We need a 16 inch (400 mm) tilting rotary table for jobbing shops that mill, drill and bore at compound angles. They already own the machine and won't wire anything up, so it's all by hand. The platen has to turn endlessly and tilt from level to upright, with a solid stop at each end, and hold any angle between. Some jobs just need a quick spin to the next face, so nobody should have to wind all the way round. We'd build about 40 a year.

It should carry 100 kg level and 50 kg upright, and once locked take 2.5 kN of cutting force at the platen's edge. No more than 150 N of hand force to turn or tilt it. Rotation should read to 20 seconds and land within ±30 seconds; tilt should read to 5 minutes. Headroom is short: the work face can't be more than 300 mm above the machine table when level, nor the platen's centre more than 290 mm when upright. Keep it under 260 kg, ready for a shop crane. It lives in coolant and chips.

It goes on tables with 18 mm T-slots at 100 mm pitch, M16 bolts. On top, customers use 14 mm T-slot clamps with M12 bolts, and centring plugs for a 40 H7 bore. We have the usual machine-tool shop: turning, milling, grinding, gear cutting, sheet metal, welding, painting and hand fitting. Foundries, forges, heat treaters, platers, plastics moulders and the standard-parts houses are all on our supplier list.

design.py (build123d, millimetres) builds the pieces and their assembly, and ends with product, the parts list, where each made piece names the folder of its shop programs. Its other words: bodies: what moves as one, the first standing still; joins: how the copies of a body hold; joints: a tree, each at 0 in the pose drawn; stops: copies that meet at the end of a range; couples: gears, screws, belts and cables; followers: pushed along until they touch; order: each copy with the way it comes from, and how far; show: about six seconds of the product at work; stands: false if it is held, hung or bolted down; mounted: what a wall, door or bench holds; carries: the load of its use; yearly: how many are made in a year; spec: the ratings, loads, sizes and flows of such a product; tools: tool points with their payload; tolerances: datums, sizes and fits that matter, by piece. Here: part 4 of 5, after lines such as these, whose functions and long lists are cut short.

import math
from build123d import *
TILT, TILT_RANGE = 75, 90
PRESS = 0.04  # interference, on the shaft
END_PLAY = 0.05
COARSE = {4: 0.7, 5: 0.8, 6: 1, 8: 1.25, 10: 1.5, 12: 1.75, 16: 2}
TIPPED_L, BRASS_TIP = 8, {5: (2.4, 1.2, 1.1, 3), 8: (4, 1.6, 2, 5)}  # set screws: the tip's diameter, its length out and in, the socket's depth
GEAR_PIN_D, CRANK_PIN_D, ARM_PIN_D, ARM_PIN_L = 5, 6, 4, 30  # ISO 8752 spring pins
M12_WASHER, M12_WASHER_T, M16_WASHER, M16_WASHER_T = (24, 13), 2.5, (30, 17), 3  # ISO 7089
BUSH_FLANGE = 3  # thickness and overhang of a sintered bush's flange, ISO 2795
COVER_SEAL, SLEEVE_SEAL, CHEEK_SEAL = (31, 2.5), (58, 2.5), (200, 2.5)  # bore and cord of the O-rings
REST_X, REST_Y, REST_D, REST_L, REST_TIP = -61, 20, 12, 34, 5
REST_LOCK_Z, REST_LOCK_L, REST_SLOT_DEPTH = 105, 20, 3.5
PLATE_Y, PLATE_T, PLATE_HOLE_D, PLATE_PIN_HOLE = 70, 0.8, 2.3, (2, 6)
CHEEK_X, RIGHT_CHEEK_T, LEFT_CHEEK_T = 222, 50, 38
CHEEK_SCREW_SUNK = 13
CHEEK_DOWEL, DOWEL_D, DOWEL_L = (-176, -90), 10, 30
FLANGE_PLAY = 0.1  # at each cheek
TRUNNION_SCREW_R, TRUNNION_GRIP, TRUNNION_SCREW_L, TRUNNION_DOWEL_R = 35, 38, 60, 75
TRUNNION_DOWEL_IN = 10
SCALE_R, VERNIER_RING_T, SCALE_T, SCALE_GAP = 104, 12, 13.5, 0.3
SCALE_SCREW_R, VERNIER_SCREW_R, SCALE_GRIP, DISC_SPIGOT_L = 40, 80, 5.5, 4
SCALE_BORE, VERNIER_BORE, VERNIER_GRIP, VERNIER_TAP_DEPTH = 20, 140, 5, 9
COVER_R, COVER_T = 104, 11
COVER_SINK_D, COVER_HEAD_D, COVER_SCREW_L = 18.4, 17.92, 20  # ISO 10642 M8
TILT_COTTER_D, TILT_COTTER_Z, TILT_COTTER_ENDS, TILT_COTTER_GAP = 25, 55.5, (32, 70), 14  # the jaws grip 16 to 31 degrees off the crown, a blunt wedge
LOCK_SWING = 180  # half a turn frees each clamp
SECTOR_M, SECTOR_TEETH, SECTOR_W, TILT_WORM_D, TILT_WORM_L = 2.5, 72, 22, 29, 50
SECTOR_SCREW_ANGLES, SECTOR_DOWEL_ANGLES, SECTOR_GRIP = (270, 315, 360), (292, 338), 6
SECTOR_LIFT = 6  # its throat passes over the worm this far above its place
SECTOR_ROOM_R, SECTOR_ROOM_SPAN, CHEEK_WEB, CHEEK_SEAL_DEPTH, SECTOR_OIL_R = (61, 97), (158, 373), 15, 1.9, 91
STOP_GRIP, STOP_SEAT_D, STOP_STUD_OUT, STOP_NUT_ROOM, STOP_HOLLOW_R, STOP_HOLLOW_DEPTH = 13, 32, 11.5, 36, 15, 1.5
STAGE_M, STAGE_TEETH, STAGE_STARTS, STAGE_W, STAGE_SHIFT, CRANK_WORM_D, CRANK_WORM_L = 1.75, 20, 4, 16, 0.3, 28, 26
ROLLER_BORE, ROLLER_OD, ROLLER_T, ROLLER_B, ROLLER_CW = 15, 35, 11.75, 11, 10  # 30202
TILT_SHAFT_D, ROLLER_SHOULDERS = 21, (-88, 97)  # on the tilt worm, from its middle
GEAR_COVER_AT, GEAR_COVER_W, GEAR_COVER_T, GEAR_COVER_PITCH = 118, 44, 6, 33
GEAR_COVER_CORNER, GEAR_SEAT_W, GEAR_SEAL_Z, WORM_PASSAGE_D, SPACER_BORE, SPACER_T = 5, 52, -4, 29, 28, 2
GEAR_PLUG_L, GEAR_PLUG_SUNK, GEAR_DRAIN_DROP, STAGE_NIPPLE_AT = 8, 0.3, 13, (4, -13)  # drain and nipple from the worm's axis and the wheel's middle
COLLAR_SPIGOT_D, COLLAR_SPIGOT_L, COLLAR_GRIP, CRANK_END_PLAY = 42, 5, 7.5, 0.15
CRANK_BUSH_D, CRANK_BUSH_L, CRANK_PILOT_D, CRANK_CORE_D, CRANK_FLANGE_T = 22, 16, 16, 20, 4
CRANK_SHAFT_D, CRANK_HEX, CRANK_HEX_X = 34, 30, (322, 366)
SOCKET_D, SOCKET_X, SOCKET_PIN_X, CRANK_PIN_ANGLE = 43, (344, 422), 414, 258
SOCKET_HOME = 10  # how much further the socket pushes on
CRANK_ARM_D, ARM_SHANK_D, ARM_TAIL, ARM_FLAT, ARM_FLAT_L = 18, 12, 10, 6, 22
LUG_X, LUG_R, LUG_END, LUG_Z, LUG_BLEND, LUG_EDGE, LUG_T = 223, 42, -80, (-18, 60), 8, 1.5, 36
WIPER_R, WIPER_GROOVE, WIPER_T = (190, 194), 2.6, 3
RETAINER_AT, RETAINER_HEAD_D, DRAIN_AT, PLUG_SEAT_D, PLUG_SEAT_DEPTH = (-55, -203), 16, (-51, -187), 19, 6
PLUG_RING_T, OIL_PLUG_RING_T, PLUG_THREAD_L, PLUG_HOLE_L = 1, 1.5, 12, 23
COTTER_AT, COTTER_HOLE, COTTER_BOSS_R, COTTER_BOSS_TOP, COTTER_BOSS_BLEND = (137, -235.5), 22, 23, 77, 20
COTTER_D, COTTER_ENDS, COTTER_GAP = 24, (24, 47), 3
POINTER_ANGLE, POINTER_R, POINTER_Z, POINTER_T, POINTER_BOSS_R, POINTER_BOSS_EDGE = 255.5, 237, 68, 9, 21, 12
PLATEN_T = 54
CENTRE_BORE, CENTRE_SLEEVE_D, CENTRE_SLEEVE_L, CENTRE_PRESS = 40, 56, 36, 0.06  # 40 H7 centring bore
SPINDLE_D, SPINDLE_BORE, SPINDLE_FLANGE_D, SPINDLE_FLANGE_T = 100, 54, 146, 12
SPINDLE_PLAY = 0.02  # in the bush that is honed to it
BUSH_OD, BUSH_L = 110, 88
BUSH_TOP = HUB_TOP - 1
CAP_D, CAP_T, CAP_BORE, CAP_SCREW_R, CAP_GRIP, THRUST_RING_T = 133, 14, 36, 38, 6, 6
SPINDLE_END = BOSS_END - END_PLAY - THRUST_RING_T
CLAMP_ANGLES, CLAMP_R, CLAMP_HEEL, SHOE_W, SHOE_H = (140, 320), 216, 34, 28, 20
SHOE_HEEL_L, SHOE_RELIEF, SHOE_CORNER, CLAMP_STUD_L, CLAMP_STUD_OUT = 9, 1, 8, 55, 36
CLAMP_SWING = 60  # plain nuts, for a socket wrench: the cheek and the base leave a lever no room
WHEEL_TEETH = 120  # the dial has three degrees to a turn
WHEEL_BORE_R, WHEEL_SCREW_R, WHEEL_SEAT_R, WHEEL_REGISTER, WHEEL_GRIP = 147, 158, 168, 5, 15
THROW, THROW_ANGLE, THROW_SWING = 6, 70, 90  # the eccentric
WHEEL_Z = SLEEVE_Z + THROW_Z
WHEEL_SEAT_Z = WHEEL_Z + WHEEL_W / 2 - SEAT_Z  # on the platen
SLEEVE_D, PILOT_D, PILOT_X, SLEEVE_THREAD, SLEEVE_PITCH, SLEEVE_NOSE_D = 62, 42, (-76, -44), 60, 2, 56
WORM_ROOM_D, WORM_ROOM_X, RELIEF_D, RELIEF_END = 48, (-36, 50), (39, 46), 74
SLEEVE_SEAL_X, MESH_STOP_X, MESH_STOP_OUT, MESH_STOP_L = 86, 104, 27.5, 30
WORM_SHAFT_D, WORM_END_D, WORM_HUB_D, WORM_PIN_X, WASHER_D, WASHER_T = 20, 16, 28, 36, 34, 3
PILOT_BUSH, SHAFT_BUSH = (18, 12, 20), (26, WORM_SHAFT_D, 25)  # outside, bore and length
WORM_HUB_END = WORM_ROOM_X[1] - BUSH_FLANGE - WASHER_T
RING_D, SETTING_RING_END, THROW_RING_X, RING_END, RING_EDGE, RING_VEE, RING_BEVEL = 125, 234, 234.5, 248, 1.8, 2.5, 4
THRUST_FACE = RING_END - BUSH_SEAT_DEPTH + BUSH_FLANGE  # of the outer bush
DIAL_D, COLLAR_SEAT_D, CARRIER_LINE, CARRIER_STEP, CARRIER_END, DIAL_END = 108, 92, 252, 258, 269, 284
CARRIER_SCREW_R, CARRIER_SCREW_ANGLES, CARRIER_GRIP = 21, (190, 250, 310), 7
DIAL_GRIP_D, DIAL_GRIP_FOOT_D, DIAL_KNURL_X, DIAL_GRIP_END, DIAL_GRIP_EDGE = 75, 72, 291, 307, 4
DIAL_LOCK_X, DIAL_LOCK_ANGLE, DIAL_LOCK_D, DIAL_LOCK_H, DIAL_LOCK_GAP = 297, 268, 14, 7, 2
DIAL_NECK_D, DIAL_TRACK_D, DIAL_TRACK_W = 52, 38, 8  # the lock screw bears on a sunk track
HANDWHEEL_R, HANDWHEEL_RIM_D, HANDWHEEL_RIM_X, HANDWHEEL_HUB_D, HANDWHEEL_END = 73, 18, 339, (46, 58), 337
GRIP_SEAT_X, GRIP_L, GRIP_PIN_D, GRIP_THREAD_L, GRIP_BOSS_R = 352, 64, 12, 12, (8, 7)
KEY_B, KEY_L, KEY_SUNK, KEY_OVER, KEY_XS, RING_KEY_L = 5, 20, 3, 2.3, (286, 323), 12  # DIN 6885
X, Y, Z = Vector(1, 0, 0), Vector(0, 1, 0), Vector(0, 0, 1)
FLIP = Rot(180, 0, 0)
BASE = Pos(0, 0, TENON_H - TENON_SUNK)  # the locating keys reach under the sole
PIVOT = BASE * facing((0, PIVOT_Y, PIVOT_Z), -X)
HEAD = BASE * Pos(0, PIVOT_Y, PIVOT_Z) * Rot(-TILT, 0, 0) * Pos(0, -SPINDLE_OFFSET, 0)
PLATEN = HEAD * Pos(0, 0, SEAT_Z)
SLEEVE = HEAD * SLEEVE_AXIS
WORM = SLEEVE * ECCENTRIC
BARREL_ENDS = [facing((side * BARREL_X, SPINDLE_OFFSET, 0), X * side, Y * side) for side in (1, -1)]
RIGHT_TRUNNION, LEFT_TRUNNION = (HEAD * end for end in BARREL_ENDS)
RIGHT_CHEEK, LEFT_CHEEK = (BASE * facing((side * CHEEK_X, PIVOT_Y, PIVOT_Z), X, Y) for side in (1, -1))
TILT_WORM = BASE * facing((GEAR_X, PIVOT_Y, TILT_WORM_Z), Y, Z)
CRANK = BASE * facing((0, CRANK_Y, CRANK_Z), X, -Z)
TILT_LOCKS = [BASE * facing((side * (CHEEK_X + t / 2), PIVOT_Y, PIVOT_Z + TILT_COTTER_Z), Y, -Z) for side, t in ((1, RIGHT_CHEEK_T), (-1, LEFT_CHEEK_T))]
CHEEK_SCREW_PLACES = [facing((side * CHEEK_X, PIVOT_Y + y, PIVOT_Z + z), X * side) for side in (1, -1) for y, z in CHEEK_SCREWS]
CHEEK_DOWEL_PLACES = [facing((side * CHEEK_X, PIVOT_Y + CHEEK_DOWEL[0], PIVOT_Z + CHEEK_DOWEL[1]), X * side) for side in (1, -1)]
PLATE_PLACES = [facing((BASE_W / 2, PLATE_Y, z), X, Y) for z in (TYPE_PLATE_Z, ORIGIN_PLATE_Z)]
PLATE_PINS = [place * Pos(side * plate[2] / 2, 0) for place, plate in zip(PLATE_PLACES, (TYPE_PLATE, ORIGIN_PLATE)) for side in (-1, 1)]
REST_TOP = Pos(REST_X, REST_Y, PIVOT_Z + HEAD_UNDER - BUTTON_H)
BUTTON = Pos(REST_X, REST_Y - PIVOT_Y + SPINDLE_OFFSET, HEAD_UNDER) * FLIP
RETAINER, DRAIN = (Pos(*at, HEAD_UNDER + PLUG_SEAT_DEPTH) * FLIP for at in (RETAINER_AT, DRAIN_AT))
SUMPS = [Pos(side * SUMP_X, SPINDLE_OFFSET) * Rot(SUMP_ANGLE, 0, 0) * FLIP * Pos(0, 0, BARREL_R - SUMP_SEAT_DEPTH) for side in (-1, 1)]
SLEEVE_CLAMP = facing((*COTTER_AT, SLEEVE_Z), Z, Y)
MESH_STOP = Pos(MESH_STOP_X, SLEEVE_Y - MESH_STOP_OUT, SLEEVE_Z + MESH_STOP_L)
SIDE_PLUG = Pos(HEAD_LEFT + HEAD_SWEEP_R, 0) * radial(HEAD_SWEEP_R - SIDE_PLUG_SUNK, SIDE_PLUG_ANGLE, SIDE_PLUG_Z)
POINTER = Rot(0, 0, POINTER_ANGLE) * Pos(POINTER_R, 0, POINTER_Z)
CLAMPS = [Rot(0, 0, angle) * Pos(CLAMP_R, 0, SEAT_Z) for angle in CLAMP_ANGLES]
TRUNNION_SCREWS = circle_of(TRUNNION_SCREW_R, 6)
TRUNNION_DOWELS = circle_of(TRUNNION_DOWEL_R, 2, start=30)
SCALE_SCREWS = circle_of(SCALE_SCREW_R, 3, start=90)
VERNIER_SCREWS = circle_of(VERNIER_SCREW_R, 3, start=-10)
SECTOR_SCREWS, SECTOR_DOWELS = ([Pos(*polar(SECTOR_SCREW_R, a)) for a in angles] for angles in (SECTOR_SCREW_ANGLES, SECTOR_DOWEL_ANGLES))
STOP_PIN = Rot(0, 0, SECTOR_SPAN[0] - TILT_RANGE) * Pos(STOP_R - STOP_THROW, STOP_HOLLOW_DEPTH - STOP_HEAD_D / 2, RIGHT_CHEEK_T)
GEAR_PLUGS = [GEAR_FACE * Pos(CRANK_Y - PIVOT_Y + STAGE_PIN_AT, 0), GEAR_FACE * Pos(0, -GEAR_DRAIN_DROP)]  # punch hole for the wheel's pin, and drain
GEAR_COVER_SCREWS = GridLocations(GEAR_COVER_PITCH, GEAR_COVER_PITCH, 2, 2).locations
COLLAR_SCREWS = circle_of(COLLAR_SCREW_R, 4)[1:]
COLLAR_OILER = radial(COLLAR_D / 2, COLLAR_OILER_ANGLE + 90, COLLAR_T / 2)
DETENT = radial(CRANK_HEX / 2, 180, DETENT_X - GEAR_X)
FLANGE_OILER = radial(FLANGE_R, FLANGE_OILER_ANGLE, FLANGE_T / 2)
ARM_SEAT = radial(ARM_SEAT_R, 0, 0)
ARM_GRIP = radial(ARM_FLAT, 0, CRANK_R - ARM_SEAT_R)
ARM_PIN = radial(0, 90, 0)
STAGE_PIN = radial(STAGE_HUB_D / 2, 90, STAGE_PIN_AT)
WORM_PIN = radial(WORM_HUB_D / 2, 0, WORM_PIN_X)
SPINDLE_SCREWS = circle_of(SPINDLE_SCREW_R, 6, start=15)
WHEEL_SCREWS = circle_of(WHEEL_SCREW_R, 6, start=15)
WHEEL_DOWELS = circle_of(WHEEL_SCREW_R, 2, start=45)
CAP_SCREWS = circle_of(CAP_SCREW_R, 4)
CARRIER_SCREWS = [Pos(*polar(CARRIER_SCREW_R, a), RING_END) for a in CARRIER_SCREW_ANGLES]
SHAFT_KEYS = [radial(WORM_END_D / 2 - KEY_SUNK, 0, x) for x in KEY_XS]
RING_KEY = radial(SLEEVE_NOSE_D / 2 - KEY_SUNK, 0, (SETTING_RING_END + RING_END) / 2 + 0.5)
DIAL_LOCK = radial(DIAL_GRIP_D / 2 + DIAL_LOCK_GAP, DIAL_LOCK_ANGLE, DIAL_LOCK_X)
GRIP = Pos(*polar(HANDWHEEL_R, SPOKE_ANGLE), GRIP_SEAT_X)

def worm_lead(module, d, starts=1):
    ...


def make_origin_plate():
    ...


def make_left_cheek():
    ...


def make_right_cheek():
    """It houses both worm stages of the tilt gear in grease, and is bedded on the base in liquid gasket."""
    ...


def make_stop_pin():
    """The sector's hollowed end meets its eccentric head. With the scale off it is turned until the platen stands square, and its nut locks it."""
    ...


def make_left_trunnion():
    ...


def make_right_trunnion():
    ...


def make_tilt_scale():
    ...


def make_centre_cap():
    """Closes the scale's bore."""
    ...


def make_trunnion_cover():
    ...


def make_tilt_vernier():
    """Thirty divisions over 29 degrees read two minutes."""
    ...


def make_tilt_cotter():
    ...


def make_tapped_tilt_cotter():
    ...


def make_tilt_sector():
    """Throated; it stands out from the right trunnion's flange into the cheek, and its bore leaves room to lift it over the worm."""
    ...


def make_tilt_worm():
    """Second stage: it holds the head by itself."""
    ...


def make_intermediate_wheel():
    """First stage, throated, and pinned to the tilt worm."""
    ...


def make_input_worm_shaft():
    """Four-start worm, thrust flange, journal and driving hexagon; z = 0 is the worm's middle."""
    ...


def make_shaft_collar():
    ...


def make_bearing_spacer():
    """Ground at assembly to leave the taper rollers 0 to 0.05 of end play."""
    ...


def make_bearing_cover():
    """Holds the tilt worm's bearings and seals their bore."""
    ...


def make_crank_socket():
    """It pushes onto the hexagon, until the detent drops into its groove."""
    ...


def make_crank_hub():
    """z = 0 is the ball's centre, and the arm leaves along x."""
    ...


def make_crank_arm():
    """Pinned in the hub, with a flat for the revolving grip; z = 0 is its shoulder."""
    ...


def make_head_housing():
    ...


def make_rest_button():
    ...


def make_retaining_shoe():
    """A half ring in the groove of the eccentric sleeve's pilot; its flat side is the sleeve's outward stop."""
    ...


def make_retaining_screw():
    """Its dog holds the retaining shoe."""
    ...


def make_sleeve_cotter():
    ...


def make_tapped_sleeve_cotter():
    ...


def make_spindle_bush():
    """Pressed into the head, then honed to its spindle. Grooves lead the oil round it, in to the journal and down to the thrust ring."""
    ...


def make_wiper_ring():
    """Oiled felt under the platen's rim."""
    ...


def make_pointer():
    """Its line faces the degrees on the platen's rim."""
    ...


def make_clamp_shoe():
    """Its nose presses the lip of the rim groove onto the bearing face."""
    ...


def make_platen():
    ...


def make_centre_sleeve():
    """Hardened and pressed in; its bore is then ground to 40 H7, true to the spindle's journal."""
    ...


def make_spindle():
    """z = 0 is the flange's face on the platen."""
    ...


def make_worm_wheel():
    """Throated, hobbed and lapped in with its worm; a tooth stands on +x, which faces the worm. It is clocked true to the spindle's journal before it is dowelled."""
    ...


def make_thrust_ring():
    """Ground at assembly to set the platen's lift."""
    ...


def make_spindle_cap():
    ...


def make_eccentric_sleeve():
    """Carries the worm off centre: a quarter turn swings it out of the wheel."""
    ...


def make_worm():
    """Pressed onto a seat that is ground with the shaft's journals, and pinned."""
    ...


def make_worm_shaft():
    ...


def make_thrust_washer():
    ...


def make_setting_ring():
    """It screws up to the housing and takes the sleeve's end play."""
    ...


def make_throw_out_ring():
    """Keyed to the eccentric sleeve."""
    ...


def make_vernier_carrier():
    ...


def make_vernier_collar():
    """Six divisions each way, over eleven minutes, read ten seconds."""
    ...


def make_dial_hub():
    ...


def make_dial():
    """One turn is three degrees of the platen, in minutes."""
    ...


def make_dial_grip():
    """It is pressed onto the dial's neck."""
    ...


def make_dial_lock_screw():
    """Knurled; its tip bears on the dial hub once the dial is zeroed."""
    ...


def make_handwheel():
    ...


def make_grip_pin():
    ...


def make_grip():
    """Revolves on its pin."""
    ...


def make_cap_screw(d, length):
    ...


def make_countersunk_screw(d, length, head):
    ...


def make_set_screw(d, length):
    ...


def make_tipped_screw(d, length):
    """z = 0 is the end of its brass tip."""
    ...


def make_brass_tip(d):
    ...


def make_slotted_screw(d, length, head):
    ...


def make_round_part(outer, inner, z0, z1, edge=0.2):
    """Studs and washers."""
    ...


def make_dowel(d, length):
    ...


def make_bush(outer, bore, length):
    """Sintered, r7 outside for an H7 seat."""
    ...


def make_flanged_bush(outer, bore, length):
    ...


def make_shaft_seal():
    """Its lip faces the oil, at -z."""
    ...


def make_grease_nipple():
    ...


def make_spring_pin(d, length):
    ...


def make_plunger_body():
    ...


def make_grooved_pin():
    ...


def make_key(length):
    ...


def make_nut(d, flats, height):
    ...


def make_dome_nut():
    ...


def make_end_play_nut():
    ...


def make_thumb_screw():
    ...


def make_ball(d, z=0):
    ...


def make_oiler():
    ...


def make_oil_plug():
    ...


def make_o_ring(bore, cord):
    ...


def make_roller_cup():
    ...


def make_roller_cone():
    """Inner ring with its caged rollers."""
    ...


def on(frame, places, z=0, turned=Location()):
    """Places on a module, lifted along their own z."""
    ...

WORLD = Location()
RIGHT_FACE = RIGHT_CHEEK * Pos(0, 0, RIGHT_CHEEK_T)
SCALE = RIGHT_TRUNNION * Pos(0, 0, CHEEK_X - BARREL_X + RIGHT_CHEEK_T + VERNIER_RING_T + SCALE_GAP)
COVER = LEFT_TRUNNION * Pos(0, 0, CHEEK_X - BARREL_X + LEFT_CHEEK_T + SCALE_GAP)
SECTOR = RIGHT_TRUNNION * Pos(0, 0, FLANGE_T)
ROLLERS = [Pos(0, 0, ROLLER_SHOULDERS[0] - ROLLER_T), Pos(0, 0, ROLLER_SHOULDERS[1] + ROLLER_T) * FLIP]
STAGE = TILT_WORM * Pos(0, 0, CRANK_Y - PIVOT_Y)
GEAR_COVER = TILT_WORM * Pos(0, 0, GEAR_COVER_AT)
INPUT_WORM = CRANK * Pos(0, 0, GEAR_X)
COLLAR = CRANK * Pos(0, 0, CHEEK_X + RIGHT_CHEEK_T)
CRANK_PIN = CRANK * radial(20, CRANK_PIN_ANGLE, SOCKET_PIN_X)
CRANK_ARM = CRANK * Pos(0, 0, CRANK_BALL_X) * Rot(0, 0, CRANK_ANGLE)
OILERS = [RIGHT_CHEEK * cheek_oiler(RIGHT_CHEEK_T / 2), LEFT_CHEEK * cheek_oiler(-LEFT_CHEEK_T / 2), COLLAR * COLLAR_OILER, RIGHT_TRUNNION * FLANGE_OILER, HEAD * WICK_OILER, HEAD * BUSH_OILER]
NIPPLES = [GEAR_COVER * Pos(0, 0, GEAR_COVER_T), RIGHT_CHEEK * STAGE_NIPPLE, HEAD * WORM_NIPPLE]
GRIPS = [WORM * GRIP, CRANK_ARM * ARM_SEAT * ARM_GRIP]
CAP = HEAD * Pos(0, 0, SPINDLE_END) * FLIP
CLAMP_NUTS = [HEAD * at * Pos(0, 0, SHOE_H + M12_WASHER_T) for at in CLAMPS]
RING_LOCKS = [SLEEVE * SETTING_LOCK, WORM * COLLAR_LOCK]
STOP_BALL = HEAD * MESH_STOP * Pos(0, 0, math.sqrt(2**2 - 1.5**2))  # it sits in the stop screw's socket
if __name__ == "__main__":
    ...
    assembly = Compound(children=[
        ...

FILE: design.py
        BASE * PLATE_PLACES[1] * make_origin_plate(),  # Origin plate-1
        *on(BASE, PLATE_PINS, PLATE_T) * make_grooved_pin(),  # Grooved pin
        RIGHT_CHEEK * make_right_cheek(),  # Right cheek-1
        LEFT_CHEEK * make_left_cheek(),  # Left cheek-1
        *on(BASE, CHEEK_SCREW_PLACES[:3], RIGHT_CHEEK_T - CHEEK_SCREW_SUNK) * make_cap_screw(12, 55),  # Right cheek screw
        *on(BASE, CHEEK_SCREW_PLACES[3:], LEFT_CHEEK_T - CHEEK_SCREW_SUNK) * make_cap_screw(12, 45),  # Left cheek screw
        *on(BASE, CHEEK_DOWEL_PLACES, 1 - DOWEL_L / 2) * make_dowel(DOWEL_D, DOWEL_L),  # Cheek dowel
        *on(WORLD, OILERS) * make_oiler(),  # Ball oiler
        *on(WORLD, TILT_LOCKS) * make_tilt_cotter(),  # Tilt cotter
        *on(WORLD, TILT_LOCKS) * make_tapped_tilt_cotter(),  # Tapped tilt cotter
        *on(WORLD, TILT_LOCKS, TILT_COTTER_ENDS[1]) * make_cap_screw(10, 100),  # Tilt lock screw
        RIGHT_FACE * make_tilt_vernier(),  # Tilt vernier-1
        *on(RIGHT_FACE, VERNIER_SCREWS, VERNIER_GRIP) * make_cap_screw(6, 12),  # Vernier screw
        RIGHT_CHEEK * STOP_PIN * make_stop_pin(),  # Stop pin-1
        RIGHT_CHEEK * STOP_PIN * make_round_part(*M16_WASHER, 0, M16_WASHER_T),  # Stop washer-1
        RIGHT_CHEEK * STOP_PIN * Pos(0, 0, M16_WASHER_T) * make_nut(16, 24, 8),  # Stop nut-1
        *on(RIGHT_CHEEK, GEAR_PLUGS, -GEAR_PLUG_SUNK) * make_set_screw(8, GEAR_PLUG_L),  # Gear case plug
        RIGHT_CHEEK * Pos(0, 0, (CHEEK_SEAL_DEPTH - FLANGE_PLAY) / 2) * make_o_ring(*CHEEK_SEAL),  # Cheek O-ring-1
        RIGHT_TRUNNION * make_right_trunnion(),  # Right trunnion-1
        LEFT_TRUNNION * make_left_trunnion(),  # Left trunnion-1
        *on(HEAD, [end * at for end in BARREL_ENDS for at in TRUNNION_SCREWS], TRUNNION_GRIP) * make_cap_screw(12, TRUNNION_SCREW_L),  # Trunnion screw
        *on(HEAD, [end * at for end in BARREL_ENDS for at in TRUNNION_DOWELS], TRUNNION_DOWEL_IN - DOWEL_L) * make_dowel(DOWEL_D, DOWEL_L),  # Trunnion dowel
        SCALE * make_tilt_scale(),  # Tilt scale-1
        SCALE * Pos(0, 0, SCALE_T) * make_centre_cap(),  # Centre cap-1
        COVER * make_trunnion_cover(),  # Trunnion cover-1
        *on(SCALE, SCALE_SCREWS, SCALE_GRIP) * make_cap_screw(8, 16),  # Scale screw
        *on(COVER, SCALE_SCREWS, COVER_T - (COVER_SINK_D - COVER_HEAD_D) / 2) * make_countersunk_screw(8, COVER_SCREW_L, COVER_HEAD_D),  # Trunnion cover screw
        SECTOR * make_tilt_sector(),  # Tilt sector-1
        *on(SECTOR, SECTOR_SCREWS, -SECTOR_GRIP, FLIP) * make_cap_screw(8, 20),  # Sector screw
        *on(SECTOR, SECTOR_DOWELS, -14) * make_dowel(8, 40),  # Sector dowel
        TILT_WORM * make_tilt_worm(),  # Tilt worm-1
        *on(TILT_WORM, ROLLERS) * make_roller_cup(),  # Taper roller bearing outer ring
        *on(TILT_WORM, ROLLERS) * make_roller_cone(),  # Taper roller bearing inner ring
        STAGE * make_intermediate_wheel(),  # Intermediate wheel-1
        STAGE * STAGE_PIN * make_spring_pin(GEAR_PIN_D, 28),  # Wheel spring pin-1
        TILT_WORM * Pos(0, 0, ROLLER_SHOULDERS[1] + ROLLER_T) * make_bearing_spacer(),  # Bearing spacer-1
        GEAR_COVER * make_bearing_cover(),  # Bearing cover-1
        GEAR_COVER * Pos(0, 0, GEAR_SEAL_Z) * make_o_ring(*COVER_SEAL),  # Cover O-ring-1
        *on(GEAR_COVER, GEAR_COVER_SCREWS, GEAR_COVER_T) * make_cap_screw(5, 16),  # Cover screw
        *on(WORLD, NIPPLES) * make_grease_nipple(),  # Grease nipple
        INPUT_WORM * make_input_worm_shaft(),  # Input worm shaft-1
        INPUT_WORM * DETENT * make_plunger_body(),  # Detent body-1
        INPUT_WORM * DETENT * make_ball(3.5, -0.75),  # Detent ball-1
        CRANK * Pos(0, 0, CHEEK_X) * make_flanged_bush(CRANK_BUSH_D, CRANK_PILOT_D, CRANK_BUSH_L),  # Flanged bush-1
        COLLAR * make_shaft_collar(),  # Shaft collar-1
        *on(COLLAR, COLLAR_SCREWS, COLLAR_GRIP) * make_cap_screw(5, 16),  # Collar screw
        CRANK * Pos(0, 0, SOCKET_X[0]) * make_crank_socket(),  # Crank socket-1
        CRANK_ARM * make_crank_hub(),  # Crank hub-1
        CRANK_PIN * make_spring_pin(CRANK_PIN_D, 40),  # Crank spring pin-1
        CRANK_ARM * ARM_SEAT * make_crank_arm(),  # Crank arm-1
        CRANK_ARM * ARM_PIN * Pos(0, 0, ARM_PIN_L / 2) * make_spring_pin(ARM_PIN_D, ARM_PIN_L),  # Arm spring pin-1
        HEAD * make_head_housing(),  # Head housing-1
        HEAD * BUTTON * make_rest_button(),  # Rest button-1
        HEAD * RETAINER * make_round_part(13.5, 10.2, 0, PLUG_RING_T),  # Retainer sealing ring-1
        HEAD * RETAINER * Pos(0, 0, PLUG_RING_T) * make_retaining_screw(),  # Retaining screw-1
        SLEEVE * Pos(0, 0, RETAINER_AT[0]) * make_retaining_shoe(),  # Retaining shoe-1
        HEAD * DRAIN * make_round_part(11.5, 8.2, 0, PLUG_RING_T),  # Drain sealing ring-1
        HEAD * DRAIN * Pos(0, 0, PLUG_RING_T) * make_slotted_screw(8, 12, 5),  # Drain screw-1

        HEAD * SIDE_PLUG * make_round_part(10, 6.2, 0, PLUG_RING_T),  # Side sealing ring-1
        HEAD * SIDE_PLUG * Pos(0, 0, PLUG_RING_T) * make_slotted_screw(6, 10, 3.9),  # Side drain screw-1
        HEAD * Pos(0, 0, BUSH_TOP) * make_spindle_bush(),  # Spindle bush-1
        PLATEN * Pos(0, 0, -WIPER_GROOVE) * make_wiper_ring(),  # Wiper ring-1
        HEAD * POINTER * make_pointer(),  # Pointer-1
        HEAD * POINTER * Pos(0, 0, POINTER_T) * make_thumb_screw(),  # Thumb screw-1
        *on(HEAD, CLAMPS) * make_clamp_shoe(),  # Clamp shoe
        *on(HEAD, CLAMPS, CLAMP_STUD_OUT) * make_round_part(12, 0, -CLAMP_STUD_L, 0, 0.6),  # Clamp stud
        *on(HEAD, CLAMPS, SHOE_H) * make_round_part(*M12_WASHER, 0, M12_WASHER_T),  # Clamp washer
        *on(WORLD, CLAMP_NUTS) * make_nut(12, 18, 10.8),  # Clamp nut
        HEAD * SLEEVE_CLAMP * make_sleeve_cotter(),  # Sleeve cotter-1
        HEAD * SLEEVE_CLAMP * make_tapped_sleeve_cotter(),  # Tapped sleeve cotter-1
        HEAD * SLEEVE_CLAMP * Pos(0, 0, COTTER_ENDS[1]) * make_cap_screw(8, 70),  # Sleeve clamp screw-1
        HEAD * MESH_STOP * make_set_screw(6, MESH_STOP_L),  # Mesh stop screw-1
        STOP_BALL * make_ball(4),  # Mesh stop ball-1
        STOP_BALL * Pos(0, 0, 8) * make_set_screw(6, 6),  # Mesh locking screw-1
        PLATEN * make_platen(),  # Platen-1
        PLATEN * Pos(0, 0, PLATEN_T - CENTRE_SLEEVE_L) * make_centre_sleeve(),  # Centre sleeve-1
        *on(HEAD, SUMPS) * make_round_part(15.5, 12.2, 0, OIL_PLUG_RING_T),  # Sealing ring
        *on(HEAD, SUMPS, OIL_PLUG_RING_T) * make_oil_plug(),  # Oil plug
        PLATEN * make_spindle(),  # Spindle-1
        *on(PLATEN, SPINDLE_SCREWS, -SPINDLE_FLANGE_T, FLIP) * make_cap_screw(10, 30),  # Spindle screw
        HEAD * Location((0, 0, WHEEL_Z), -90) * make_worm_wheel(),  # Worm wheel-1
        *on(PLATEN, WHEEL_SCREWS, WHEEL_SEAT_Z - WHEEL_GRIP, FLIP) * make_cap_screw(8, 30),  # Wheel screw
        *on(PLATEN, WHEEL_DOWELS, WHEEL_SEAT_Z - DOWEL_L / 2) * make_dowel(8, DOWEL_L),  # Wheel dowel
        HEAD * Pos(0, 0, SPINDLE_END) * make_thrust_ring(),  # Thrust ring-1
        CAP * make_spindle_cap(),  # Spindle cap-1
        *on(CAP, CAP_SCREWS, CAP_GRIP) * make_cap_screw(8, 20),  # Cap screw
        SLEEVE * make_eccentric_sleeve(),  # Eccentric sleeve-1
        SLEEVE * Pos(0, 0, SLEEVE_SEAL_X) * make_o_ring(*SLEEVE_SEAL),  # Sleeve O-ring-1
        WORM * Pos(0, 0, WORM_ROOM_X[0] - PILOT_BUSH[2]) * make_bush(*PILOT_BUSH),  # Pilot bush-1
        *on(WORM, [Pos(0, 0, WORM_ROOM_X[1]) * FLIP, Pos(0, 0, THRUST_FACE - BUSH_FLANGE)]) * make_flanged_bush(*SHAFT_BUSH),  # Worm shaft bush
        WORM * Pos(0, 0, THRUST_FACE - SHAFT_BUSH[2]) * make_shaft_seal(),  # Worm shaft seal-1
        SLEEVE * make_setting_ring(),  # Setting ring-1
        *on(WORLD, RING_LOCKS, -TIPPED_L) * make_tipped_screw(5, TIPPED_L),  # Ring set screw
        *on(WORLD, RING_LOCKS, -TIPPED_L) * make_brass_tip(5),  # Ring set screw tip
        SLEEVE * RING_KEY * make_key(RING_KEY_L),  # Ring key-1
        SLEEVE * make_throw_out_ring(),  # Throw-out ring-1
        WORM * make_vernier_carrier(),  # Vernier carrier-1
        *on(SLEEVE, CARRIER_SCREWS, CARRIER_GRIP) * make_cap_screw(5, 16),  # Carrier screw
        WORM * make_vernier_collar(),  # Vernier collar-1
        WORM * make_worm_shaft(),  # Worm shaft-1
        WORM * make_worm(),  # Worm-1
        WORM * WORM_PIN * make_spring_pin(GEAR_PIN_D, 28),  # Worm spring pin-1
        *on(WORM, [Pos(0, 0, WORM_HUB_END), Pos(0, 0, THRUST_FACE + END_PLAY)]) * make_thrust_washer(),  # Thrust washer
        WORM * Pos(0, 0, THRUST_FACE + END_PLAY + WASHER_T) * make_end_play_nut(),  # End play nut-1
        *on(WORM, SHAFT_KEYS) * make_key(KEY_L),  # Shaft key
        WORM * make_dial_hub(),  # Dial hub-1
        WORM * make_dial(),  # Dial-1
        WORM * make_dial_grip(),  # Dial grip-1
        WORM * DIAL_LOCK * make_dial_lock_screw(),  # Dial lock screw-1
        WORM * make_handwheel(),  # Handwheel-1
        WORM * Pos(0, 0, HANDWHEEL_END) * make_round_part(*M12_WASHER, 0, M12_WASHER_T),  # Handwheel washer-1
        WORM * Pos(0, 0, HANDWHEEL_END + M12_WASHER_T) * make_dome_nut(),  # Handwheel nut-1
        *on(WORLD, GRIPS) * make_grip_pin(),  # Grip pin
        *on(WORLD, GRIPS) * make_grip(),  # Grip
    ])


def point(place, z=0):
    return list((place * Pos(0, 0, z)).position)


def way(place, length=1):
    return list(place.z_axis.direction * length)


def copies(name, count=1):
    return [f"{name}-{k + 1}" for k in range(count)]


def one_each(*names):
    return [f"{name}-1" for name in names]


def thread(male, d, pitch, place, z0, z1):
    return {"male": male, "d": d, "pitch": pitch, "from": point(place, z0), "to": point(place, z1)}


def made(material, finish, *names):
    return {name: {"folder": name.lower().replace(" ", "_").replace("-", "_"), "material": material, "finish": finish, **({"threads": PLANNED_THREADS[name]} if name in PLANNED_THREADS else {})} for name in names}


def unit(bought, material, finish, grams, *threads):
    return {"bought": bought, "material": material, "finish": finish, "grams": grams, **({"threads": list(threads)} if threads else {})}


def joint(name, kind, parent, moves, place, **more):
    return {"name": name, "type": kind, "on": parent, "moves": moves, "at": point(place), "axis": way(place), **more}


def tangent_clamp(screw, jaw, housing, place, d, drawn_by):
    """The screw draws the tapped jaw up; once it is undone, that jaw floats in its bore."""
    return [joint(jaw, "slide", housing, jaw, place, range=[-COARSE[d] * LOCK_SWING / 360, 0], after={screw: LOCK_SWING}, holds_by=drawn_by),
            joint(screw, "screw", jaw, screw, place, pitch=COARSE[d], range=[0, LOCK_SWING])]


def put(names, origin, travel, **more):
    return {"put": [names] if isinstance(names, str) else names, "from": list(origin), "travel": travel, **more}


OWN = Location()
GREEN, BLACK, BRIGHT, SATIN = "#6fa85c paint", "blackened steel", "ground steel", "satin chrome"
ABOVE, BEHIND = HEAD.z_axis.direction, HEAD.y_axis.direction
PLANNED_THREADS = {
    "Base": [thread(False, REST_D, 1.75, REST_TOP, -6, -REST_L)],
    "Rest pin": [thread(True, REST_D, 1.75, OWN, -REST_TIP, -REST_L)],
    "Head housing": [thread(False, 10, 1.5, RETAINER, 0, -13), *[thread(False, 12, 1.75, at, 0, -20) for at in CLAMPS]],
    "Retaining screw": [thread(True, 10, 1.5, OWN, 0, -PLUG_THREAD_L)],
    "Stop pin": [thread(True, 16, 2, OWN, 1, STOP_STUD_OUT)],
    "Crank arm": [thread(False, 8, 1.25, ARM_GRIP, 0, -ARM_FLAT - CRANK_ARM_D / 2)],
    "Eccentric sleeve": [thread(True, SLEEVE_THREAD, SLEEVE_PITCH, OWN, LUG_X - 1, THROW_RING_X)],
    "Setting ring": [thread(False, SLEEVE_THREAD, SLEEVE_PITCH, OWN, LUG_X, SETTING_RING_END)],
    "Dial grip": [thread(False, 6, 1, DIAL_LOCK, -DIAL_LOCK_GAP, -DIAL_LOCK_GAP - (DIAL_GRIP_D - DIAL_NECK_D) / 2)],
    "Dial lock screw": [thread(True, 6, 1, OWN, -1, -19)],
    "Handwheel": [thread(False, 8, 1.25, GRIP, 0, -GRIP_THREAD_L - 2)],
    "Grip pin": [thread(True, 8, 1.25, OWN, 0, -GRIP_THREAD_L)],
}
STANDARD = {
    "Key screw": "ISO4762 M6x16", "Right cheek screw": "ISO4762 M12x55", "Left cheek screw": "ISO4762 M12x45", "Tilt lock screw": "ISO4762 M10x100",
    "Vernier screw": "ISO4762 M6x12", "Trunnion screw": "ISO4762 M12x60", "Scale screw": "ISO4762 M8x16", "Sector screw": "ISO4762 M8x20",
    "Cover screw": "ISO4762 M5x16", "Collar screw": "ISO4762 M5x16", "Carrier screw": "ISO4762 M5x16", "Sleeve clamp screw": "ISO4762 M8x70",
    "Spindle screw": "ISO4762 M10x30", "Wheel screw": "ISO4762 M8x30", "Cap screw": "ISO4762 M8x20", "Trunnion cover screw": f"ISO10642 M8x{COVER_SCREW_L}",
    "Mesh stop screw": "ISO4026 M6x30", "Mesh locking screw": "ISO4026 M6x6", "Gear case plug": f"ISO4026 M8x{GEAR_PLUG_L}",
    "Clamp nut": "ISO4032 M12", "Stop nut": "ISO4035 M16", "Stop washer": "ISO7089 M16",
    "Cheek dowel": "ISO2338 10x30", "Trunnion dowel": "ISO2338 10x30", "Sector dowel": "ISO2338 8x40", "Wheel dowel": "ISO2338 8x30",
    "Clamp stud": "ROD M12x55", "Clamp washer": "ISO7089 M12", "Handwheel washer": "ISO7089 M12", "Handwheel nut": "DIN1587 M12", "Mesh stop ball": "BALL 4",
    **{f"{name} O-ring": "ORING {}x{}".format(*seal) for name, seal in (("Cover", COVER_SEAL), ("Sleeve", SLEEVE_SEAL), ("Cheek", CHEEK_SEAL))},
}
SINTERED = ("sintered bronze SINT-A50, oil-soaked", "bronze, brass-coloured")
THREAD_LOCKED = [("Detent body-1", "Input worm shaft-1"), ("Grip pin-1", "Handwheel-1"), ("Grip pin-2", "Crank arm-1"), *[(name, "Head housing-1") for name in copies("Clamp stud", 2)]]
TILT_RATIO = SECTOR_TEETH * STAGE_TEETH // STAGE_STARTS
UNLOCKED = {"right tilt lock": LOCK_SWING, "left tilt lock": LOCK_SWING}
UNCLAMPED = {"rear clamp": CLAMP_SWING, "front clamp": CLAMP_SWING}

product = {
    "name": "Tilting rotary table, 400 mm, hand-operated",
    "yearly": 40,
    "pieces": {
        **made("cast iron GJL-300", GREEN, "Base", "Right cheek", "Left cheek", "Head housing", "Handwheel"),
        **made("cast iron GJL-300", BRIGHT, "Platen"),
        **made("cast iron", BLACK, "Shaft collar"),
        **made("steel C45", BRIGHT, "Right trunnion", "Left trunnion", "Spindle cap", "Eccentric sleeve", "Setting ring", "Throw-out ring", "Dial hub",
               "Rest pin", "Rest button", "Locating key", "Pointer", "Trunnion cover", "Stop pin", "Bearing spacer"),
        **made("steel C45", SATIN, "Tilt scale", "Tilt vernier", "Vernier carrier", "Vernier collar", "Dial"),
        **made("steel C45", BLACK, "Centre cap", "Bearing cover", "Crank socket", "Crank hub", "Crank arm", "Dial grip", "Dial lock screw", "Clamp shoe", "Sleeve cotter", "Tapped sleeve cotter"),
        **made("steel C45", GREEN, "Retaining screw"),
        **made("case-hardening steel 16MnCr5", BRIGHT, "Centre sleeve", "Thrust washer", "Thrust ring"),
        **made("nitriding steel 31CrMoV9", BRIGHT, "Spindle", "Worm", "Tilt worm"),
        **made("nitriding steel 31CrMoV9", BLACK, "Input worm shaft"),
        **made("alloy steel 42CrMo4", BRIGHT, "Worm shaft", "Grip pin"),
        **made("bronze CuSn12", "bronze", "Worm wheel", "Spindle bush"),
        **made("bronze CuAl10", "bronze", "Tilt sector", "Intermediate wheel", "Tilt cotter", "Tapped tilt cotter", "Retaining shoe"),
        **made("aluminium 5052-H32", "black anodised", "Type plate", "Origin plate"),
        **made("felt", "grey felt", "Wiper ring"),
        **made("acetal (POM)", "black plastic", "Grip"),
        **{name: {"bought": size, **({"finish": BLACK} if size.startswith(("ISO4", "ISO10642")) else {})} for name, size in STANDARD.items()},
        "Eye bolt": unit("swivel eye bolt M12, turns under load, 500 kg at any pull", "forged alloy steel", GREEN, 166, thread(True, 12, 1.75, OWN, -20.5, 0)),
        "Grooved pin": unit("grooved pin 2 x 5, round head, steel, ISO 8746", "mild steel", BLACK, 0.18),
        "Ball oiler": unit("press-in ball oiler DIN 3410 F, 8 mm", "mild steel", "zinc steel", 2.5),
        "Taper roller bearing outer ring": unit("taper roller bearing 30202, 15 x 35 x 11.75", "bearing steel 100Cr6", BRIGHT, 16),
        "Taper roller bearing inner ring": unit("taper roller bearing 30202, 15 x 35 x 11.75", "bearing steel 100Cr6", BRIGHT, 34),
        "Wheel spring pin": unit("slotted spring pin ISO 8752 5 x 28, heavy duty, 17.54 kN", "spring steel", BLACK, 2.6),
        "Worm spring pin": unit("slotted spring pin ISO 8752 5 x 28, heavy duty, 17.54 kN", "spring steel", BLACK, 2.6),
        "Crank spring pin": unit("slotted spring pin ISO 8752 6 x 40, heavy duty, 26.04 kN", "spring steel", BLACK, 5.3),
        "Arm spring pin": unit("slotted spring pin ISO 8752 4 x 30, heavy duty, 11.24 kN", "spring steel", BLACK, 1.77),
        "Detent body": unit("ball plunger M6 x 14, slot, steel, 7 to 14 N", "mild steel", BLACK, 2.36, thread(True, 6, 1, OWN, -14, 0)),
        "Detent ball": unit("ball plunger M6 x 14, slot, steel, 7 to 14 N", "hardened steel", "hardened steel", 0.175),
        "Flanged bush": unit("flanged sintered bush 16 x 22 x 16, flange 28 x 3", *SINTERED, 23.6),
        "Pilot bush": unit("sintered bronze bush 12 x 18 x 20", *SINTERED, 18.7),
        "Worm shaft bush": unit("flanged sintered bush 20 x 26 x 25, flange 32 x 3", *SINTERED, 41.2),
        "Worm shaft seal": unit("single-lip shaft seal G 20 x 26 x 4, nbr", "rubber NBR", "black rubber", 1.8),
        "Grease nipple": unit("grease nipple M6, DIN 71412 A, straight", "zinc steel", "zinc steel", 3.1, thread(True, 6, 1, OWN, -5.5, 0)),
        "Drain screw": unit("slotted cheese head screw ISO 1207 M8 x 12", "mild steel", GREEN, 9, thread(True, 8, 1.25, OWN, 0, -12)),
        "Side drain screw": unit("slotted cheese head screw ISO 1207 M6 x 10", "mild steel", GREEN, 4.2, thread(True, 6, 1, OWN, 0, -10)),
        "Side sealing ring": unit("flat sealing ring DIN 7603 6 x 10 x 1, copper, for M6", "copper", "copper", 0.42),
        "Oil plug": unit("screw plug DIN908 M12x1.5, steel, hexagon socket 6", "mild steel S235", "zinc steel", 13.4, thread(True, 12, 1.5, OWN, -2.25, -12)),
        "Sealing ring": unit("flat sealing ring DIN 7603 12 x 15.5 x 1.5, copper, for M12", "copper", "copper", 1),
        "Retainer sealing ring": unit("flat sealing ring DIN 7603 10 x 13.5 x 1, copper, for M10", "copper", "copper", 0.55),
        "Drain sealing ring": unit("flat sealing ring DIN 7603 8 x 11.5 x 1, copper, for M8", "copper", "copper", 0.45),
        "Rest pin set screw": unit("set screw with brass tip M8 x 20, socket 4", "steel, 45H", GREEN, 5.2, thread(True, 8, 1.25, OWN, BRASS_TIP[8][1], REST_LOCK_L)),
        "Rest pin set screw tip": unit("set screw with brass tip M8 x 20, socket 4", "brass", "brass", 0.38),
        "Ring set screw": unit("set screw with brass tip M5 x 8, socket 2.5", "steel, 45H", BLACK, 0.67, thread(True, 5, 0.8, OWN, BRASS_TIP[5][1], TIPPED_L)),
        "Ring set screw tip": unit("set screw with brass tip M5 x 8, socket 2.5", "brass", "brass", 0.088),
        "Thumb screw": unit("knurled thumb screw M6 x 20, low, head 24 x 5", "stainless steel 303", "stainless steel", 20.8, thread(True, 6, 1, OWN, 0, -20)),
        "End play nut": unit("precision lock nut M20 x 1, 32 x 10, radial screws", "alloy steel 42CrMo4", BLACK, 36, thread(False, 20, 1, OWN, 0, 10)),
        "Shaft key": unit("parallel key DIN6885 A 5 x 5 x 20, steel C45", "steel C45", "bright steel", 3.7),
        "Ring key": unit("parallel key DIN6885 A 5 x 5 x 12, steel C45", "steel C45", "bright steel", 2.1),
    },
    "bodies": {
        "frame": ["Base-1"],
        "head": [*one_each("Head housing", "Right trunnion", "Left trunnion", "Tilt scale", "Centre cap", "Trunnion cover", "Tilt sector", "Rest button", "Retaining screw", "Retaining shoe",
                           "Drain screw", "Side drain screw", "Side sealing ring",
                           "Retainer sealing ring", "Drain sealing ring", "Spindle bush", "Wiper ring", "Pointer", "Thumb screw", "Sleeve cotter", "Mesh stop screw", "Mesh stop ball", "Mesh locking screw"),
                 *copies("Trunnion screw", 12), *copies("Trunnion dowel", 4), *copies("Scale screw", 3), *copies("Trunnion cover screw", 3), *copies("Sector screw", 3), *copies("Sector dowel", 2),
                 *copies("Clamp shoe", 2), *copies("Clamp stud", 2), *copies("Clamp washer", 2), *copies("Ball oiler", 6)[3:], "Grease nipple-3", *copies("Sealing ring", 2), *copies("Oil plug", 2)],
        "platen": [*one_each("Platen", "Centre sleeve", "Spindle", "Worm wheel", "Thrust ring", "Spindle cap"),
                   *copies("Spindle screw", 6), *copies("Wheel screw", 6), *copies("Wheel dowel", 2), *copies("Cap screw", 4)],
        "eccentric": [*one_each("Eccentric sleeve", "Sleeve O-ring", "Pilot bush", "Worm shaft seal", "Setting ring", "Ring key", "Throw-out ring", "Vernier carrier", "Vernier collar"),
                      *copies("Worm shaft bush", 2), *copies("Ring set screw", 2), *copies("Ring set screw tip", 2), *copies("Carrier screw", 3)],
        "worm": [*one_each("Worm shaft", "Worm", "Worm spring pin", "End play nut", "Dial hub", "Handwheel", "Handwheel washer", "Handwheel nut", "Grip pin"),
                 *copies("Thrust washer", 2), *copies("Shaft key", 2)],
        "dial": ["Dial-1", "Dial grip-1"],
        "dial lock": ["Dial lock screw-1"],
        "grip": ["Grip-1"],
        "crank": ["Input worm shaft-1", "Detent body-1"],
        "crank detent": ["Detent ball-1"],
        "crank handle": [*one_each("Crank socket", "Crank hub", "Crank spring pin", "Crank arm", "Arm spring pin"), "Grip pin-2"],
        "crank grip": ["Grip-2"],
        "tilt worm": [*one_each("Tilt worm", "Intermediate wheel", "Wheel spring pin"), *copies("Taper roller bearing inner ring", 2)],
        "rear clamp": ["Clamp nut-1"],
        "front clamp": ["Clamp nut-2"],
        "right tilt jaw": ["Tapped tilt cotter-1"],
        "right tilt lock": ["Tilt lock screw-1"],
        "left tilt jaw": ["Tapped tilt cotter-2"],
        "left tilt lock": ["Tilt lock screw-2"],
        "sleeve jaw": ["Tapped sleeve cotter-1"],
        "sleeve clamp": ["Sleeve clamp screw-1"],
    },
    "joins": [[a, b, "glue"] for a, b in THREAD_LOCKED] + [[a, b, "press"] for a, b in [
        *[(pin, "Base-1") for pin in (*copies("Grooved pin", 4), *copies("Cheek dowel", 2), "Flanged bush-1")],
        *zip(copies("Ball oiler", 6), one_each("Right cheek", "Left cheek", "Shaft collar", "Right trunnion", "Head housing", "Head housing")),
        ("Centre cap-1", "Tilt scale-1"), ("Centre sleeve-1", "Platen-1"), ("Dial grip-1", "Dial-1"),
        *[(pin, "Head housing-1") for pin in (*copies("Trunnion dowel", 4), "Rest button-1", "Spindle bush-1")],
        *[(pin, "Right trunnion-1") for pin in copies("Sector dowel", 2)],
        *[(pin, "Platen-1") for pin in copies("Wheel dowel", 2)],
        *[(cone, "Tilt worm-1") for cone in copies("Taper roller bearing inner ring", 2)],
        ("Wheel spring pin-1", "Tilt worm-1"), ("Wheel spring pin-1", "Intermediate wheel-1"),
        ("Crank spring pin-1", "Crank hub-1"), ("Crank spring pin-1", "Crank socket-1"),
        ("Arm spring pin-1", "Crank hub-1"), ("Arm spring pin-1", "Crank arm-1"),
        ("Worm-1", "Worm shaft-1"), ("Worm spring pin-1", "Worm shaft-1"), ("Worm spring pin-1", "Worm-1"),
        *[(bush, "Eccentric sleeve-1") for bush in ("Pilot bush-1", "Worm shaft seal-1", *copies("Worm shaft bush", 2))],
    ]],
    # The ranges of the locks and clamps are their working swing; they can be wound further, and off their threads
    "joints": [
        joint("tilt", "hinge", "frame", "head", PIVOT, range=[-TILT, TILT_RANGE - TILT], after=UNLOCKED, holds_by=["Tilt cotter-1", "Right trunnion-1"]),
        joint("throw-out", "hinge", "head", "eccentric", SLEEVE * Pos(0, 0, COTTER_AT[0]), range=[0, THROW_SWING], after={"sleeve clamp": LOCK_SWING}, holds_by=["Sleeve cotter-1", "Eccentric sleeve-1"]),
        joint("rotation", "hinge", "head", "platen", PLATEN, after=UNCLAMPED, holds_by=["Clamp shoe-1", "Platen-1"]),
        joint("crank", "hinge", "frame", "crank", COLLAR, range=[(TILT - TILT_RANGE) * TILT_RATIO, TILT * TILT_RATIO], after=UNLOCKED),
        joint("crank handle", "slide", "crank", "crank handle", CRANK * Pos(0, 0, SOCKET_X[0]), range=[-SOCKET_HOME, CRANK_HEX_X[1] - SOCKET_X[0]], comes_out=True),
        joint("crank detent", "slide", "crank", "crank detent", INPUT_WORM * DETENT * FLIP, range=[0, 1]),
        joint("tilt worm", "hinge", "frame", "tilt worm", TILT_WORM),
        joint("handwheel", "hinge", "eccentric", "worm", WORM * Pos(0, 0, LUG_X), after=UNCLAMPED),
        joint("dial", "hinge", "worm", "dial", WORM * Pos(0, 0, DIAL_END), after={"dial lock": LOCK_SWING}, holds_by=["Dial lock screw-1", "Dial hub-1"]),
        joint("dial lock", "screw", "dial", "dial lock", WORM * DIAL_LOCK, pitch=COARSE[6], range=[0, LOCK_SWING]),
        joint("grip", "hinge", "worm", "grip", GRIPS[0], holds_by="hand"),
        joint("crank grip", "hinge", "crank handle", "crank grip", GRIPS[1], holds_by="hand"),
        *[joint(name, "screw", "head", name, nut, pitch=COARSE[12], range=[0, CLAMP_SWING]) for name, nut in zip(UNCLAMPED, CLAMP_NUTS)],
        *tangent_clamp("right tilt lock", "right tilt jaw", "frame", TILT_LOCKS[0], 10, ["Tilt lock screw-1", "Tilt cotter-1"]),
        *tangent_clamp("left tilt lock", "left tilt jaw", "frame", TILT_LOCKS[1], 10, ["Tilt lock screw-2", "Tilt cotter-2"]),
        *tangent_clamp("sleeve clamp", "sleeve jaw", "head", HEAD * SLEEVE_CLAMP, 8, ["Sleeve clamp screw-1", "Sleeve cotter-1"]),
    ],
    "stops": [
        {"joint": "tilt", "at": -TILT, "between": ["Rest button-1", "Rest pin-1"]},
        {"joint": "tilt", "at": TILT_RANGE - TILT, "between": ["Tilt sector-1", "Stop pin-1"]},
        *[{"joint": "throw-out", "at": at, "between": ["Eccentric sleeve-1", "Mesh stop screw-1"]} for at in (0, THROW_SWING)],
        {"joint": "crank handle", "at": -SOCKET_HOME, "between": ["Crank socket-1", "Input worm shaft-1"]},
    ],
    "followers": [{"joint": "crank detent", "between": ["Detent ball-1", "Crank socket-1"], "toward": -1}],
    "couples": [
        {"follows": "rotation", "drive": "handwheel", "ratio": -1 / WHEEL_TEETH, "between": ["Worm wheel-1", "Worm-1"]},  # with the worm thrown out the platen is free of it
        {"follows": "tilt worm", "drive": "crank", "ratio": -STAGE_STARTS / STAGE_TEETH, "between": ["Intermediate wheel-1", "Input worm shaft-1"]},
        {"follows": "tilt", "drive": "tilt worm", "ratio": 1 / SECTOR_TEETH, "between": ["Tilt sector-1", "Tilt worm-1"]},
    ],
    "tools": [{"on": "Platen-1", "at": point(PLATEN, PLATEN_T), "payload_kg": 120}],  # level; upright it is rated for 60 kg
    "carries": [{"on": ["Platen-1"], "newtons": 1200}],
    "tolerances": {"together": [["Base", "Right cheek"], ["Base", "Left cheek"], ["Head housing", "Right trunnion"], ["Head housing", "Left trunnion"],
                                ["Right trunnion", "Tilt sector"], ["Platen", "Worm wheel"]],
                   "Head housing": {"features": [{"at": [0, 0, BUSH_TOP - BUSH_L / 2], "d": BUSH_OD, "size": "H7"}]},
                   "Spindle bush": {"features": [{"at": [0, 0, -BUSH_L * k / 4], "d": d, "size": size}  # on both sides of its oil grooves
                                                 for d, size in ((BUSH_OD + 2 * PRESS, "js7"), (SPINDLE_D, "JS5")) for k in (1, 3)]},
                   "Spindle": {"features": [{"at": [0, 0, -BUSH_L / 2], "d": SPINDLE_D - SPINDLE_PLAY, "size": "js5"}]},
                   "Centre sleeve": {"features": [{"at": [0, 0, CENTRE_SLEEVE_L / 2], "d": CENTRE_BORE, "size": "H7"}]}},
    "stands": False,
    "mounted": ["Base-1"],  # bolted to a machine table, with its keys in a slot
    "order": [
        {"group": "worm unit", "steps": [
            {"put": ["Eccentric sleeve-1"]},
            put("Pilot bush-1", -X, 40),
            {"put": ["Worm shaft bush-1"], "path": [list(-X * 30), list(BEHIND * 60)]},
            put("Worm shaft seal-1", X, 35),
            put("Worm shaft bush-2", X, 30),
            put("Thrust washer-1", BEHIND, 60),
            put("Worm-1", BEHIND, 70),
            put("Worm shaft-1", X, 310),
            put("Worm spring pin-1", BEHIND, 50),
            put("Thrust washer-2", X, 110),
            put("End play nut-1", X, 110),
            put("Sleeve O-ring-1", -X, 175),
            put("Retaining shoe-1", -ABOVE, 30),
        ]},
        {"group": "table", "steps": [
            {"put": ["Platen-1"]},
            put("Centre sleeve-1", ABOVE, 40),
            put("Spindle-1", -ABOVE, 45),
            put(copies("Spindle screw", 6), -ABOVE, 150),
            put("Worm wheel-1", -ABOVE, 120),
            put([*copies("Wheel screw", 6), *copies("Wheel dowel", 2)], -ABOVE, 45),
        ]},
        {"group": "tilting head", "steps": [
            {"put": ["Head housing-1"]},
            put("Spindle bush-1", ABOVE, 130),
            put(["Retainer sealing ring-1", "Drain sealing ring-1"], -ABOVE, 10),
            put(["Rest button-1", "Drain screw-1"], -ABOVE, 25),
            put("Side sealing ring-1", way(HEAD * SIDE_PLUG), 10),
            put("Side drain screw-1", way(HEAD * SIDE_PLUG), 20),
            put(copies("Sealing ring", 2), way(HEAD * SUMPS[0]), 10),
            put(copies("Oil plug", 2), way(HEAD * SUMPS[0]), 20),
            put("Grease nipple-3", ABOVE, 15),
            put([*copies("Trunnion dowel", 2), "Ball oiler-5", "Ball oiler-6"], X, 25),
            put(copies("Trunnion dowel", 4)[2:], -X, 25),
            put("Tapped sleeve cotter-1", ABOVE, 90),
            put("@worm unit", X, 310),
            put("Retaining screw-1", -ABOVE, 45),
            put(["Sleeve cotter-1", "Mesh stop screw-1"], ABOVE, 60),
            put(["Sleeve clamp screw-1", "Mesh stop ball-1"], ABOVE, 85),
            put(["Mesh locking screw-1", "Wiper ring-1"], ABOVE, 20),
            put("@table", ABOVE, 140),  # with the worm thrown out; it is swung into the throat afterwards
            put("Thrust ring-1", -ABOVE, 50),
            put("Spindle cap-1", -ABOVE, 50),
            put(copies("Cap screw", 4), -ABOVE, 35),
            put("Setting ring-1", X, 135),
            put(["Ring set screw-1", "Ring set screw tip-1"], way(RING_LOCKS[0]), 40),
            put("Ring key-1", BEHIND, 40),
            put("Throw-out ring-1", X, 125),
            put("Vernier carrier-1", X, 110),
            put(copies("Carrier screw", 3), X, 35),
            put("Vernier collar-1", X, 100),
            put(["Ring set screw-2", "Ring set screw tip-2"], way(RING_LOCKS[1]), 15),
            put(copies("Shaft key", 2), BEHIND, 15),
            put("Dial hub-1", X, 95),
            {"group": "zeroing dial", "steps": [{"put": ["Dial-1"]}, put("Dial grip-1", X, 30)]},
            put("@zeroing dial", X, 90),
            put("Dial lock screw-1", way(WORM * DIAL_LOCK), 25),
            put("Handwheel-1", X, 50),
            put("Handwheel washer-1", X, 25),
            put("Handwheel nut-1", X, 25),
            {"group": "revolving grip", "steps": [{"put": ["Grip pin-1"]}, put("Grip-1", -X, 85)]},
            put("@revolving grip", X, 20),
            *[{"put": [shoe], "path": [list((HEAD * at).x_axis.direction * 12), list(ABOVE * 60)]} for shoe, at in zip(copies("Clamp shoe", 2), CLAMPS)],
            put(copies("Clamp stud", 2), ABOVE, 80),
            put(copies("Clamp washer", 2), ABOVE, 40),
            put(copies("Clamp nut", 2), ABOVE, 40),
            put("Pointer-1", ABOVE, 60),
            put("Thumb screw-1", ABOVE, 30),
            put("Left trunnion-1", -X, 20),
            put(copies("Trunnion screw", 12)[6:], -X, 85),
        ]},

        {"group": "tilt gear", "steps": [
            {"put": ["Right cheek-1"]},
            put("Stop pin-1", -X, 65),
            put("Stop washer-1", X, 15),
            put("Stop nut-1", X, 15),
            put("Ball oiler-1", Z, 15),
            put("Tapped tilt cotter-1", Y, 150),
            put("Taper roller bearing outer ring-1", Y, 230),
            put("Tilt cotter-1", Y, 110),
            put("Intermediate wheel-1", -X, 50),
            {"group": "tilt worm unit", "steps": [  # pressed on the bench, with the shaft's other end on the anvil
                {"put": ["Tilt worm-1"]},
                put("Taper roller bearing inner ring-1", -Y, 55),
                put("Taper roller bearing inner ring-2", Y, 15),
            ]},
            put("@tilt worm unit", Y, 270),
            put("Wheel spring pin-1", -X, 45),
            put([*copies("Gear case plug", 2), "Grease nipple-2"], X, 15),
            put("Taper roller bearing outer ring-2", Y, 35),
            put("Bearing spacer-1", Y, 25),
            {"group": "sealed cover", "steps": [{"put": ["Bearing cover-1"]}, put("Cover O-ring-1", -Y, 12)]},
            put("@sealed cover", Y, 20),
            put([*copies("Cover screw", 4), "Grease nipple-1"], Y, 25),
            {"put": ["Tilt sector-1"], "path": [list(Z * SECTOR_LIFT), list(-X * 45)]},  # in over the worm, and down into mesh
            put("Cheek O-ring-1", -X, 10),
            {"group": "dowelled trunnion", "steps": [
                {"put": ["Right trunnion-1"]},
                put("Ball oiler-4", way(RIGHT_TRUNNION * FLANGE_OILER), 15),
                put(copies("Sector dowel", 2), X, 80),
            ]},
            put("@dowelled trunnion", -X, 70),
            put(copies("Sector screw", 3), -X, 35),
            put("Input worm shaft-1", X, 70, lead=worm_lead(STAGE_M, CRANK_WORM_D, STAGE_STARTS), at=point(CRANK)),
            put("Shaft collar-1", X, 100),
            put(copies("Collar screw", 3), X, 30),
            put("Ball oiler-3", way(COLLAR * COLLAR_OILER), 15),
        ]},
        {"group": "left support", "steps": [
            {"put": ["Left cheek-1"]},
            put("Ball oiler-2", Z, 15),
            put("Tapped tilt cotter-2", Y, 150),
            put("Tilt cotter-2", Y, 110),
        ]},
        {"put": ["Base-1"]},
        put(copies("Locating key", 2), -Z, 15),
        put(copies("Key screw", 2), -Z, 30),
        put("Rest pin-1", Z, 35),
        put(["Rest pin set screw-1", "Rest pin set screw tip-1"], -Y, 20),
        put(["Flanged bush-1", "Cheek dowel-1"], X, 70),
        put("Cheek dowel-2", -X, 60),
        put("@tilting head", Z, 150),
        put("@tilt gear", X, 80),
        put([*copies("Right cheek screw", 3), *copies("Trunnion screw", 6)], X, 110),
        put("@left support", -X, 50),
        put(copies("Left cheek screw", 3), -X, 65),
        put(copies("Tilt lock screw", 2), Y, 140),
        put("Tilt vernier-1", X, 20),
